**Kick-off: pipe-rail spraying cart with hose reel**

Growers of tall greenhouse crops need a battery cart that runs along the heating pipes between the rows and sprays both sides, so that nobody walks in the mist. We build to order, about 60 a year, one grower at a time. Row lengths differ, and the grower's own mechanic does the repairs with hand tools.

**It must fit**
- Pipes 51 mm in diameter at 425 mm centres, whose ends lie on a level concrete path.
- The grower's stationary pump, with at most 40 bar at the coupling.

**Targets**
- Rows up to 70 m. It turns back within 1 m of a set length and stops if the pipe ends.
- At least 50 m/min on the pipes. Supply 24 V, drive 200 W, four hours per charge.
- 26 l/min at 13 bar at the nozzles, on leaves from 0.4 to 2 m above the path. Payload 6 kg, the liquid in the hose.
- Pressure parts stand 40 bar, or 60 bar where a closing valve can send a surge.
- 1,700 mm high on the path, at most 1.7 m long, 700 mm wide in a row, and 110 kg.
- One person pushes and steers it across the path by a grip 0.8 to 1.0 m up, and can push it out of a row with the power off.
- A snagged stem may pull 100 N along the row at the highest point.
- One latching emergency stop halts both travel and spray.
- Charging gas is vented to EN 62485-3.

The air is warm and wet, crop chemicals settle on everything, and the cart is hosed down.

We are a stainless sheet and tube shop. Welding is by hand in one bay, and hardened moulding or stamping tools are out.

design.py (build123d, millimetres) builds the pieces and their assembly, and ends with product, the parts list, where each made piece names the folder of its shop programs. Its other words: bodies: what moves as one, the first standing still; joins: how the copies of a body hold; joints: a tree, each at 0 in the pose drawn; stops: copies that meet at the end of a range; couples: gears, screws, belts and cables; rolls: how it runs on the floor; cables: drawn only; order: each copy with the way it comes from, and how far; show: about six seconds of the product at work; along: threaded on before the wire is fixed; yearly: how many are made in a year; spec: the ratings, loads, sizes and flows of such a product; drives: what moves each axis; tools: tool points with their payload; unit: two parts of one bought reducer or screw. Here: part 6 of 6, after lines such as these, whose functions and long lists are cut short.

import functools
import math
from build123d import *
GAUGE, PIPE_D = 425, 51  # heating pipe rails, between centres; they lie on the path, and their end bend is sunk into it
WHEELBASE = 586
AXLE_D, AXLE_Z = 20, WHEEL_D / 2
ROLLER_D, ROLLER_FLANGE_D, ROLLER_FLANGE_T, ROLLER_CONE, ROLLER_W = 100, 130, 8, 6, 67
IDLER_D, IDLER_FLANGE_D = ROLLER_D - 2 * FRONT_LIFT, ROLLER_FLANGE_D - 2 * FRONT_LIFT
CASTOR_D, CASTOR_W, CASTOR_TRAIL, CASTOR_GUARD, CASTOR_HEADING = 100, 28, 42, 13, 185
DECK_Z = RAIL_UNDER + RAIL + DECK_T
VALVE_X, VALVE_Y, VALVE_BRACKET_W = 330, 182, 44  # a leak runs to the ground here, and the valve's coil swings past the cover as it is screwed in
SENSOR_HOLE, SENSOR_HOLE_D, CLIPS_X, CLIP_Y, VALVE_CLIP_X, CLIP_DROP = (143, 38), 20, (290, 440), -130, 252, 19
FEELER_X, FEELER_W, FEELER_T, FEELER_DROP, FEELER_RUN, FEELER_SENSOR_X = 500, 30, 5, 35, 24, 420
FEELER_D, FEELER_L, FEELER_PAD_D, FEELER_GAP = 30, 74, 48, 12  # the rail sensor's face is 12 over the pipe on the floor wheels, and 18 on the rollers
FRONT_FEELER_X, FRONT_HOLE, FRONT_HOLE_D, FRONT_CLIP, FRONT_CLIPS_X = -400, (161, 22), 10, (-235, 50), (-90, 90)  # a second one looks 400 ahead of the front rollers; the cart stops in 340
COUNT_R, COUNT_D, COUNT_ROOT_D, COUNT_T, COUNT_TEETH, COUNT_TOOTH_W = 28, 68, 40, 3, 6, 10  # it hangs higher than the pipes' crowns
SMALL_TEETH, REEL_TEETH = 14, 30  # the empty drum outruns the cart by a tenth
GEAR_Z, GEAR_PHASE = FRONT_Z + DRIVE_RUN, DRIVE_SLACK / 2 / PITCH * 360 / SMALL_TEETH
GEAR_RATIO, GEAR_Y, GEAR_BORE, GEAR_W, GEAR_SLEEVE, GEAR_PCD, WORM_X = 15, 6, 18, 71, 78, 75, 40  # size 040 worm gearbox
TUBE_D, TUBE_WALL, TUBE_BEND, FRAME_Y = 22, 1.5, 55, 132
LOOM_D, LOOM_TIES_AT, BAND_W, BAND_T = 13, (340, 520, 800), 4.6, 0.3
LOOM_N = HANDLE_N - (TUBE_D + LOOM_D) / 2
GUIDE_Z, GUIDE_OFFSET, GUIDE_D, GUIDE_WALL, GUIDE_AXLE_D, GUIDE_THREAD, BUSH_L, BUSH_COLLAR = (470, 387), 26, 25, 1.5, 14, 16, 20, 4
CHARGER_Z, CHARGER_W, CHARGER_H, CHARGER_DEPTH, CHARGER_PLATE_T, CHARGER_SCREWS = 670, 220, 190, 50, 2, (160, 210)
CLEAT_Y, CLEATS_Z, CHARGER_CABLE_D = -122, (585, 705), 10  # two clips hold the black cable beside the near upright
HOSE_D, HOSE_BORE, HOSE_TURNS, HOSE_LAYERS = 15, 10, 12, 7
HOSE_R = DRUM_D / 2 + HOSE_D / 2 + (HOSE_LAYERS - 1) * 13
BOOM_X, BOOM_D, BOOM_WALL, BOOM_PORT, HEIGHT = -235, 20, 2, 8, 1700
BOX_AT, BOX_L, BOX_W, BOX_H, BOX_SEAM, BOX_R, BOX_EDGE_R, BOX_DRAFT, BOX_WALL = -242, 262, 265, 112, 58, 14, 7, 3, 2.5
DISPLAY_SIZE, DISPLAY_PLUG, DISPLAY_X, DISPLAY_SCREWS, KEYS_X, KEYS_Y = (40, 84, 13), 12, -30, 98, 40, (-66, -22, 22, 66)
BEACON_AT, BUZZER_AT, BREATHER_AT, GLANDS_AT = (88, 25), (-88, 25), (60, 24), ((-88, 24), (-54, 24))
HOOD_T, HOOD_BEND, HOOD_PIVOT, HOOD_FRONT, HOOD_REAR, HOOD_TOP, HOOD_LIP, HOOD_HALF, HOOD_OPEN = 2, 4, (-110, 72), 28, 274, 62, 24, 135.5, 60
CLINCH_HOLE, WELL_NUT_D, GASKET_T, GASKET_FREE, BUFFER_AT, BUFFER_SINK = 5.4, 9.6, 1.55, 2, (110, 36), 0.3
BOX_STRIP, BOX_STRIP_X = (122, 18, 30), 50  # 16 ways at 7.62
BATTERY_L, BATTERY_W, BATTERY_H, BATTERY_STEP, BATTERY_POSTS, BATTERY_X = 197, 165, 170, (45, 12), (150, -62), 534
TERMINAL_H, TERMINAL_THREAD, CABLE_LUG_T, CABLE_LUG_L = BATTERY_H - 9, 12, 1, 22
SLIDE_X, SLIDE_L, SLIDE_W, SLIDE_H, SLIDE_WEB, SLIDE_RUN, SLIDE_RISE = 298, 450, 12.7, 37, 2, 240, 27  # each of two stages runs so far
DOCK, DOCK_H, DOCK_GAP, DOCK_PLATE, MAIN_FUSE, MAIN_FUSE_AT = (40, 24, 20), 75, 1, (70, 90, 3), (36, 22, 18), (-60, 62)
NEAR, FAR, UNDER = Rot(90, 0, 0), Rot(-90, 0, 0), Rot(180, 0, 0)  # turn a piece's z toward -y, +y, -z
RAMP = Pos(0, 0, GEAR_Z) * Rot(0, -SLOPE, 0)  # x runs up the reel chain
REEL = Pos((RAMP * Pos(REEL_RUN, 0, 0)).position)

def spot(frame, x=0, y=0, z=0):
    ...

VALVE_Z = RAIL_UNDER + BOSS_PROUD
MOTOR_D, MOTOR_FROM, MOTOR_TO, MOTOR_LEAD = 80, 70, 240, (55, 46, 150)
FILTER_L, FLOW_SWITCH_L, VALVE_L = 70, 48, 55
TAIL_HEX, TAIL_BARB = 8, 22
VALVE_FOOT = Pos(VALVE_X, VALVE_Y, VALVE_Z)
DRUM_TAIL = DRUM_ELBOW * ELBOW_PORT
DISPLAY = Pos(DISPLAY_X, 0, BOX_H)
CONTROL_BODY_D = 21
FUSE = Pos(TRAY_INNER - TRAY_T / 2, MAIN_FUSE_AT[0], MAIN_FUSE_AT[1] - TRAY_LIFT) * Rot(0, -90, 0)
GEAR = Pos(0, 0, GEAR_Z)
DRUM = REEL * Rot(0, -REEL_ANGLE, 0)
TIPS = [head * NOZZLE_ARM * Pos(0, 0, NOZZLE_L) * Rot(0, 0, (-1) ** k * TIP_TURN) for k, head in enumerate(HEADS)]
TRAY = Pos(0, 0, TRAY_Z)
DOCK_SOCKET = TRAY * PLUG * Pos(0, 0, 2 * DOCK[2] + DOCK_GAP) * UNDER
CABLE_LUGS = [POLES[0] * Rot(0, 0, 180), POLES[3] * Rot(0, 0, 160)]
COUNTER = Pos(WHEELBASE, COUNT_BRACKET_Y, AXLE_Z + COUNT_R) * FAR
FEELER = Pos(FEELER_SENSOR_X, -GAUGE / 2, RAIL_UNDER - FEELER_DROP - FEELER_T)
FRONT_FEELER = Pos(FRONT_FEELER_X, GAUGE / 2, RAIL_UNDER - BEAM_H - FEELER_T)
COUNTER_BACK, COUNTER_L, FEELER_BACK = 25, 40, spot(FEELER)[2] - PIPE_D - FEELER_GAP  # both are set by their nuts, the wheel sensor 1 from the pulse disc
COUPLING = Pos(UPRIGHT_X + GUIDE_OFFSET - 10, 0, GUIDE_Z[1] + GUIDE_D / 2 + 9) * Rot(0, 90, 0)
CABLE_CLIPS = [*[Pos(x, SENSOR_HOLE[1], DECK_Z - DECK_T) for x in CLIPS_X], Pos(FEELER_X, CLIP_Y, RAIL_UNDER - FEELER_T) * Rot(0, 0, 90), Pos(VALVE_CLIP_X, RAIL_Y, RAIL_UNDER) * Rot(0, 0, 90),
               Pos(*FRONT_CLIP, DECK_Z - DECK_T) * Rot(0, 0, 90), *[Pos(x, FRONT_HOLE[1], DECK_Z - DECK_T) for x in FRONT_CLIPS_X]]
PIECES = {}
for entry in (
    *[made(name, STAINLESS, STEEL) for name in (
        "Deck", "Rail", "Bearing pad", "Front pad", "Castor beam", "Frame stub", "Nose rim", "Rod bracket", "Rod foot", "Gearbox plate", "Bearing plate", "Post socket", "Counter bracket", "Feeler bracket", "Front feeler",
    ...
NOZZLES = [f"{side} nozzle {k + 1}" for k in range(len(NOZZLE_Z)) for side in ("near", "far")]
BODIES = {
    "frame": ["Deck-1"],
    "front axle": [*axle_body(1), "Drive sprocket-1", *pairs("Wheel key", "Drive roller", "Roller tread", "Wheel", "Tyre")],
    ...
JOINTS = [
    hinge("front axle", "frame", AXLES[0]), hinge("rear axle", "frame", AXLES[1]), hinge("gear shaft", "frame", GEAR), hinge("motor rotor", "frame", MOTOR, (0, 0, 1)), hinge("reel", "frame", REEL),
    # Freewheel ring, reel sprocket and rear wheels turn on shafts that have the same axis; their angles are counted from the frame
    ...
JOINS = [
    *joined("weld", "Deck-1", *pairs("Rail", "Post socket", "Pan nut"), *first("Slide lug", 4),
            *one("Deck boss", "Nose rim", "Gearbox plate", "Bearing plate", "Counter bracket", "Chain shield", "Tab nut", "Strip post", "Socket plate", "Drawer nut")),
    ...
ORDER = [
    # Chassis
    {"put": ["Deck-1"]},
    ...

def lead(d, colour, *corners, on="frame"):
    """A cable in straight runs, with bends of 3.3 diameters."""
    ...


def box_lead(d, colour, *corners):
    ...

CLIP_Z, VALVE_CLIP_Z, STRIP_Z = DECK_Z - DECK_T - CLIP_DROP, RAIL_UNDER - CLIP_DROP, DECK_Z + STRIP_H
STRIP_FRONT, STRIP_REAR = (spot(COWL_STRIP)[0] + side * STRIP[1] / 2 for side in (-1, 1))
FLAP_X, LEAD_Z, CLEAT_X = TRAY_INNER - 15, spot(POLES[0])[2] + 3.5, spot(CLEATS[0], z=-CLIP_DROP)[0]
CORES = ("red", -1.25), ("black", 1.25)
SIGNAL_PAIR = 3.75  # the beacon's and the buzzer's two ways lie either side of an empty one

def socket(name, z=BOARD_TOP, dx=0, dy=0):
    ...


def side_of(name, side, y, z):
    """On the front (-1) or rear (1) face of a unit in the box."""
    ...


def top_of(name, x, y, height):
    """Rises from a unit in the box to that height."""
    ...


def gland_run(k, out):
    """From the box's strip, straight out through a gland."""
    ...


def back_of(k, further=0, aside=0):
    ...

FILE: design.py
def up_to_strip(dx, dy, z, height):
    """From under the deck, through its grommet."""
    x, y = SENSOR_HOLE[0] + dx, SENSOR_HOLE[1] + dy
    return [(x, y, z), (x, y, STRIP_Z + height), (STRIP_REAR, y, STRIP_Z + height)]


def key_lead(k, colour, core):
    """Its loop lets the lid be laid down beside the box."""
    z, dx = BOX_H - 24 + 5 * k - 6 + core, 5 * k - 7.5 + core
    return box_lead(1.6, colour, (KEYS_X - CONTROL_BODY_D / 2, KEYS_Y[k], z), (-88, KEYS_Y[k], z), (-88, socket("keys")[1], z), socket("keys", z, dx), socket("keys", dx=dx))


CABLES = [
    # In the drawer
    lead(5, "red", spot(CABLE_LUGS[0], CABLE_LUG_L, 0, 3.5), (FLAP_X, BATTERY_POSTS[1], LEAD_Z), (FLAP_X, BATTERY_POSTS[1], spot(TRAY * FUSE, MAIN_FUSE[0] / 2)[2]), on="drawer"),
    lead(5, "red", (FLAP_X, MAIN_FUSE_AT[0] + MAIN_FUSE[1] / 2, DECK_Z + DOCK_H - 4), (FLAP_X, -DOCK[0] / 2, DECK_Z + DOCK_H - 4), on="drawer"),
    lead(5, "black", spot(CABLE_LUGS[1], CABLE_LUG_L, 0, 3.5), spot(CABLE_LUGS[1], 50, 0, 3.5), (FLAP_X + 30, spot(CABLE_LUGS[1], 50)[1], LEAD_Z), (FLAP_X, 0, LEAD_Z),
         (FLAP_X, 0, DECK_Z + DOCK_H + DOCK[1] / 2), on="drawer"),
    # Under cowl and deck
    *[lead(5, colour, spot(DOCK_SOCKET, y, 0, 10)[:2] + (DECK_Z + DOCK_H + DOCK[1] / 2,), spot(DOCK_SOCKET, y, 0, 10)[:2] + (290,), (x, spot(DOCK_SOCKET, y)[1], 290),
           (x, spot(DOCK_SOCKET, y)[1], STRIP_Z + height), (x, 48, STRIP_Z + height), (STRIP_REAR, 48, STRIP_Z + height)) for colour, y, x, height in (("red", 6, 144, 32), ("black", -6, 151, 22))],
    lead(10, "black", spot(GEAR, MOTOR_LEAD[0], GEAR_Y + MOTOR_LEAD[1], MOTOR_LEAD[2]), (STRIP_FRONT, GEAR_Y + MOTOR_LEAD[1], GEAR_Z + MOTOR_LEAD[2])),
    lead(5, "grey", spot(VALVE_FOOT, -54, 6, FLOW_SWITCH_L + VALVE_L / 2), (VALVE_CLIP_X, VALVE_Y + 6, VALVE_Z + FLOW_SWITCH_L + VALVE_L / 2), (VALVE_CLIP_X, VALVE_Y + 6, VALVE_CLIP_Z - 2.5),
         (VALVE_CLIP_X, SENSOR_HOLE[1] + 3, VALVE_CLIP_Z - 2.5), *up_to_strip(-3, 3, VALVE_CLIP_Z - 2.5, -36)),  # valve
    lead(4, "grey", spot(VALVE_FOOT, -30, -4, FLOW_SWITCH_L / 2), (VALVE_CLIP_X, VALVE_Y - 4, VALVE_Z + FLOW_SWITCH_L / 2), (VALVE_CLIP_X, VALVE_Y - 4, VALVE_CLIP_Z + 2.5),
         (VALVE_CLIP_X, SENSOR_HOLE[1] - 3, VALVE_CLIP_Z + 2.5), *up_to_strip(-3, -3, VALVE_CLIP_Z + 2.5, -36)),  # flow switch
    lead(4, "grey", spot(COUNTER, z=COUNTER_L - COUNTER_BACK), (WHEELBASE, SENSOR_HOLE[1], AXLE_Z + COUNT_R), (530, SENSOR_HOLE[1], CLIP_Z + 2.5), (CLIPS_X[0] - 20, SENSOR_HOLE[1], CLIP_Z + 2.5),
         *up_to_strip(3, -3, CLIP_Z + 2.5, -26)),  # wheel sensor
    lead(4, "grey", spot(FEELER, z=FEELER_L - FEELER_BACK), (FEELER_SENSOR_X, -GAUGE / 2, 166), spot(CABLE_CLIPS[2], -35, 38, -CLIP_DROP),
         spot(CABLE_CLIPS[2], -30, 0, -CLIP_DROP), spot(CABLE_CLIPS[2], 90, 0, -CLIP_DROP),
         (FEELER_X, SENSOR_HOLE[1], CLIP_Z - 2.5), (CLIPS_X[0] - 20, SENSOR_HOLE[1], CLIP_Z - 2.5), *up_to_strip(3, 3, CLIP_Z - 2.5, -26)),  # rail sensor
    lead(4, "grey", (*spot(FRONT_FEELER)[:2], PIPE_D + FEELER_GAP + FEELER_L), (*spot(FRONT_FEELER)[:2], CLIP_Z), (FRONT_CLIP[0], 130, CLIP_Z), (FRONT_CLIP[0], FRONT_HOLE[1], CLIP_Z),
         (*FRONT_HOLE, CLIP_Z), (*FRONT_HOLE, STRIP_Z - 16), (STRIP_REAR, SENSOR_HOLE[1], STRIP_Z - 16)),  # front rail sensor

    # Down from the box
    lead(LOOM_D, "black", *gland_run(0, 55), (823, -104, 879), (816, -126, 824), (786, -153, 805), (742, -153, 773), spot(RAMP, 850, -FRAME_Y, LOOM_N),
         spot(RAMP, 320, -FRAME_Y, LOOM_N), spot(RAMP, 256, -FRAME_Y, LOOM_N - 1), (180, -90, 310), (180, 50, STRIP_Z - 8), (STRIP_REAR, 50, STRIP_Z - 8)),  # loom
    lead(CHARGER_CABLE_D, "black", *gland_run(1, 75), (839, -80, 865), (CLEAT_X, CLEAT_Y, 775), (CLEAT_X, CLEAT_Y, 535), (CLEAT_X, -45, 535), (CLEAT_X, -45, CHARGER_Z - CHARGER_H / 2)),  # charger
    # In the box
    box_lead(5, "red", side_of("strip", -1, -100, 24), side_of("contactor", 1, -100, 24)),
    box_lead(4, "grey", side_of("strip", -1, -76, 28), side_of("contactor", 1, -76, 28)),  # coil
    box_lead(5, "red", side_of("contactor", -1, -72, 30), (-50, -72, 30), (-50, 20, 30)),
    box_lead(4, "red", (-5, -65, 20), (-5, -46, 20)),  # to the small fuses
    box_lead(4, "grey", side_of("fuses", 1, -35, 23), side_of("strip", -1, -35, 23)),  # control and charging feeds
    box_lead(5, "black", *top_of("strip", BOX_STRIP_X, -41, 58), *top_of("driver", -38, 24, 58)[::-1]),
    box_lead(7, "black", *top_of("strip", BOX_STRIP_X, -56, 66), *top_of("driver", -75, 24, 66)[::-1]),  # motor
    box_lead(6, "grey", *top_of("strip", BOX_STRIP_X, -28, 56), socket("loom", 56, 8), socket("loom", dx=8)),
    box_lead(4, "grey", socket("loom", dx=-4), socket("loom", 34, -4), side_of("driver", 1, socket("loom")[1], 34)),  # PWM, direction
    box_lead(4, "grey", back_of(2), back_of(2, 16), (socket("switch")[0] - 14, 30, 40), socket("switch", 40), socket("switch")),
    box_lead(4, "grey", back_of(3), back_of(3, 16), (-10, 66, 48), (-10, socket("stop")[1], 48), socket("stop", 48), socket("stop")),
    box_lead(3, "grey", spot(DISPLAY, z=GASKET_T - DISPLAY_PLUG), (DISPLAY_X, 0, 75), (-88, 0, 75), (-88, socket("display")[1], 75), socket("display", 75), socket("display")),
    *[key_lead(k, colour, core) for k in range(len(KEYS_Y)) for colour, core in CORES],
    *[box_lead(1.6, colour, back_of(0, 0, 2 * core), back_of(0, 7, 2 * core), (2 * core - 107, -BEACON_AT[0], 47 - core), (-80, -20, 47 - core), (-60, socket("signals")[1] - SIGNAL_PAIR + core, 47 - core),
               socket("signals", 47 - core, dy=core - SIGNAL_PAIR), socket("signals", dy=core - SIGNAL_PAIR)) for colour, core in CORES],
    *[box_lead(1.6, colour, back_of(1, 0, -2 * core), back_of(1, 14, -2 * core), (BUZZER_AT[0], -20, 46 + core), (BUZZER_AT[0], socket("signals")[1] + SIGNAL_PAIR + core, 46 + core),
               socket("signals", 46 + core, dy=SIGNAL_PAIR + core), socket("signals", dy=SIGNAL_PAIR + core)) for colour, core in CORES],
    lead(HOSE_D, "black", spot(REEL, z=-HOSE_R - HOSE_D), spot(REEL, 110, 0, -HOSE_R - HOSE_D), spot(COUPLING, z=-60), spot(COUPLING)),
]

RUN = 900
AXLE_TURN, IDLER_TURN, REEL_TURN, CASTOR_TURN, GUIDE_TURN = (math.degrees(RUN / r) for r in (ROLLER_D / 2, IDLER_D / 2, HOSE_R, CASTOR_D / 2, GUIDE_D / 2))
RING_TURN = REEL_TURN * REEL_TEETH / SMALL_TEETH

product = {
    "name": "Pipe-rail greenhouse spraying robot with hose reel",
    "yearly": 60,
    "pieces": PIECES,
    "bodies": BODIES,
    "joins": JOINS,
    "joints": JOINTS,
    "stops": [
        {"joint": "hood", "at": 0, "between": ["Hood-1", "Hood buffer-1"]}, {"joint": "hood", "at": HOOD_OPEN, "between": ["Hood-1", "Box seal-1"]},
        {"joint": "drawer knob", "at": 0, "between": ["Drawer knob-1", "Drawer nut-1"]},
        *[{"joint": joint, "at": at, "between": between} for at in (0, SLIDE_RUN) for joint, between in (
            ("near slide", ["Slide middle-1", "Slide outer-1"]), ("far slide", ["Slide middle-2", "Slide outer-2"]), ("drawer", ["Slide inner-1", "Slide middle-1"]))],
    ],
    "couples": [
        {"follows": "gear shaft", "drive": "front axle", "between": ["Drive sprocket-2", "Drive sprocket-1"], "belt": "Drive chain-1"},
        {"follows": "motor rotor", "drive": "gear shaft", "ratio": GEAR_RATIO, "between": ["Worm-1", "Worm wheel-1"], "unit": True},
        # On the way back the sprags lock the freewheel to the gear shaft, and the sprocket draws the reel along by its linings; on the way out the hose turns reel, sprocket and freewheel
        {"follows": "slip clutch", "drive": "freewheel", "between": ["Reel sprocket-1", "Freewheel-1"], "belt": "Reel chain-1"},
    ],
    # 0.64 N m x 15 x 0.8 at 200 rpm: 63 m/min on the rail rollers. On the way back the clutch takes 3.8 N m, rolling 1.0 and 0.3 m/s2 another 2.1
    "drives": [{"joint": "front axle", "by": ["Motor stator-1", "Motor rotor-1"], "rated": 7.5, "peak": 20, "speed": 1200, "brake": False}],
    # The payload is the liquid in the hose
    "tools": [{"on": "Hose-1", "at": spot(REEL), "payload_kg": 6}],
    "rolls": {"along": [1, 0, 0], "wheels": [["near rear wheel", "Rear tyre-1"], ["far rear wheel", "Rear tyre-2"]]},
    "cables": CABLES,
    "order": ORDER,
    "show": [
        {"move": {"hood": HOOD_OPEN, "near castor": 180 - CASTOR_HEADING, "far castor": 180 - CASTOR_HEADING, **{name: -25 for name in NOZZLES}}, "seconds": 1},
        {"move": {"hood": 0, "near castor": 360 - CASTOR_HEADING, "far castor": 360 - CASTOR_HEADING, **{name: 0 for name in NOZZLES}}, "seconds": 0.8},
        {"move": {"roll": -RUN, "front axle": -AXLE_TURN, "rear axle": -IDLER_TURN, "reel": -REEL_TURN, "freewheel": -RING_TURN, "upper hose roller": -GUIDE_TURN, "lower hose roller": GUIDE_TURN,
                  "near castor wheel": -CASTOR_TURN, "far castor wheel": -CASTOR_TURN}, "seconds": 2},
        {"move": {"near castor": 180 - CASTOR_HEADING, "far castor": 180 - CASTOR_HEADING}, "seconds": 0.5},
        {"move": {"roll": 0, "front axle": 0, "rear axle": 0, "reel": 0, "freewheel": AXLE_TURN - RING_TURN, "upper hose roller": 0, "lower hose roller": 0,
                  "near castor wheel": -2 * CASTOR_TURN, "far castor wheel": -2 * CASTOR_TURN}, "seconds": 2},
    ],
    "spec": {
        "size": [None, None, HEIGHT], "grams": 110000, "volts": 24, "watts": 200, "run_hours": 4,
        # 40 bar at the coupling drive 26 l/min through the 80 m of hose, which leaves 13 bar at the drum's tail and the 16 tips (1.65 l/min each); the boom itself is rated 40
        "flows": [{"of": "water", "bar": 13, "in": spot(DRUM * FAR * DRUM_TAIL, z=TAIL_HEX + TAIL_BARB - 2), "out": spot(TIPS[-2], z=4), "bore": 1}],
        "loads": [{"joint": "front axle", "newton_metres": 20}, {"in": "Boom-1", "bar": 40}, {"in": "Reel shaft-1", "bar": 60}],
    },
}
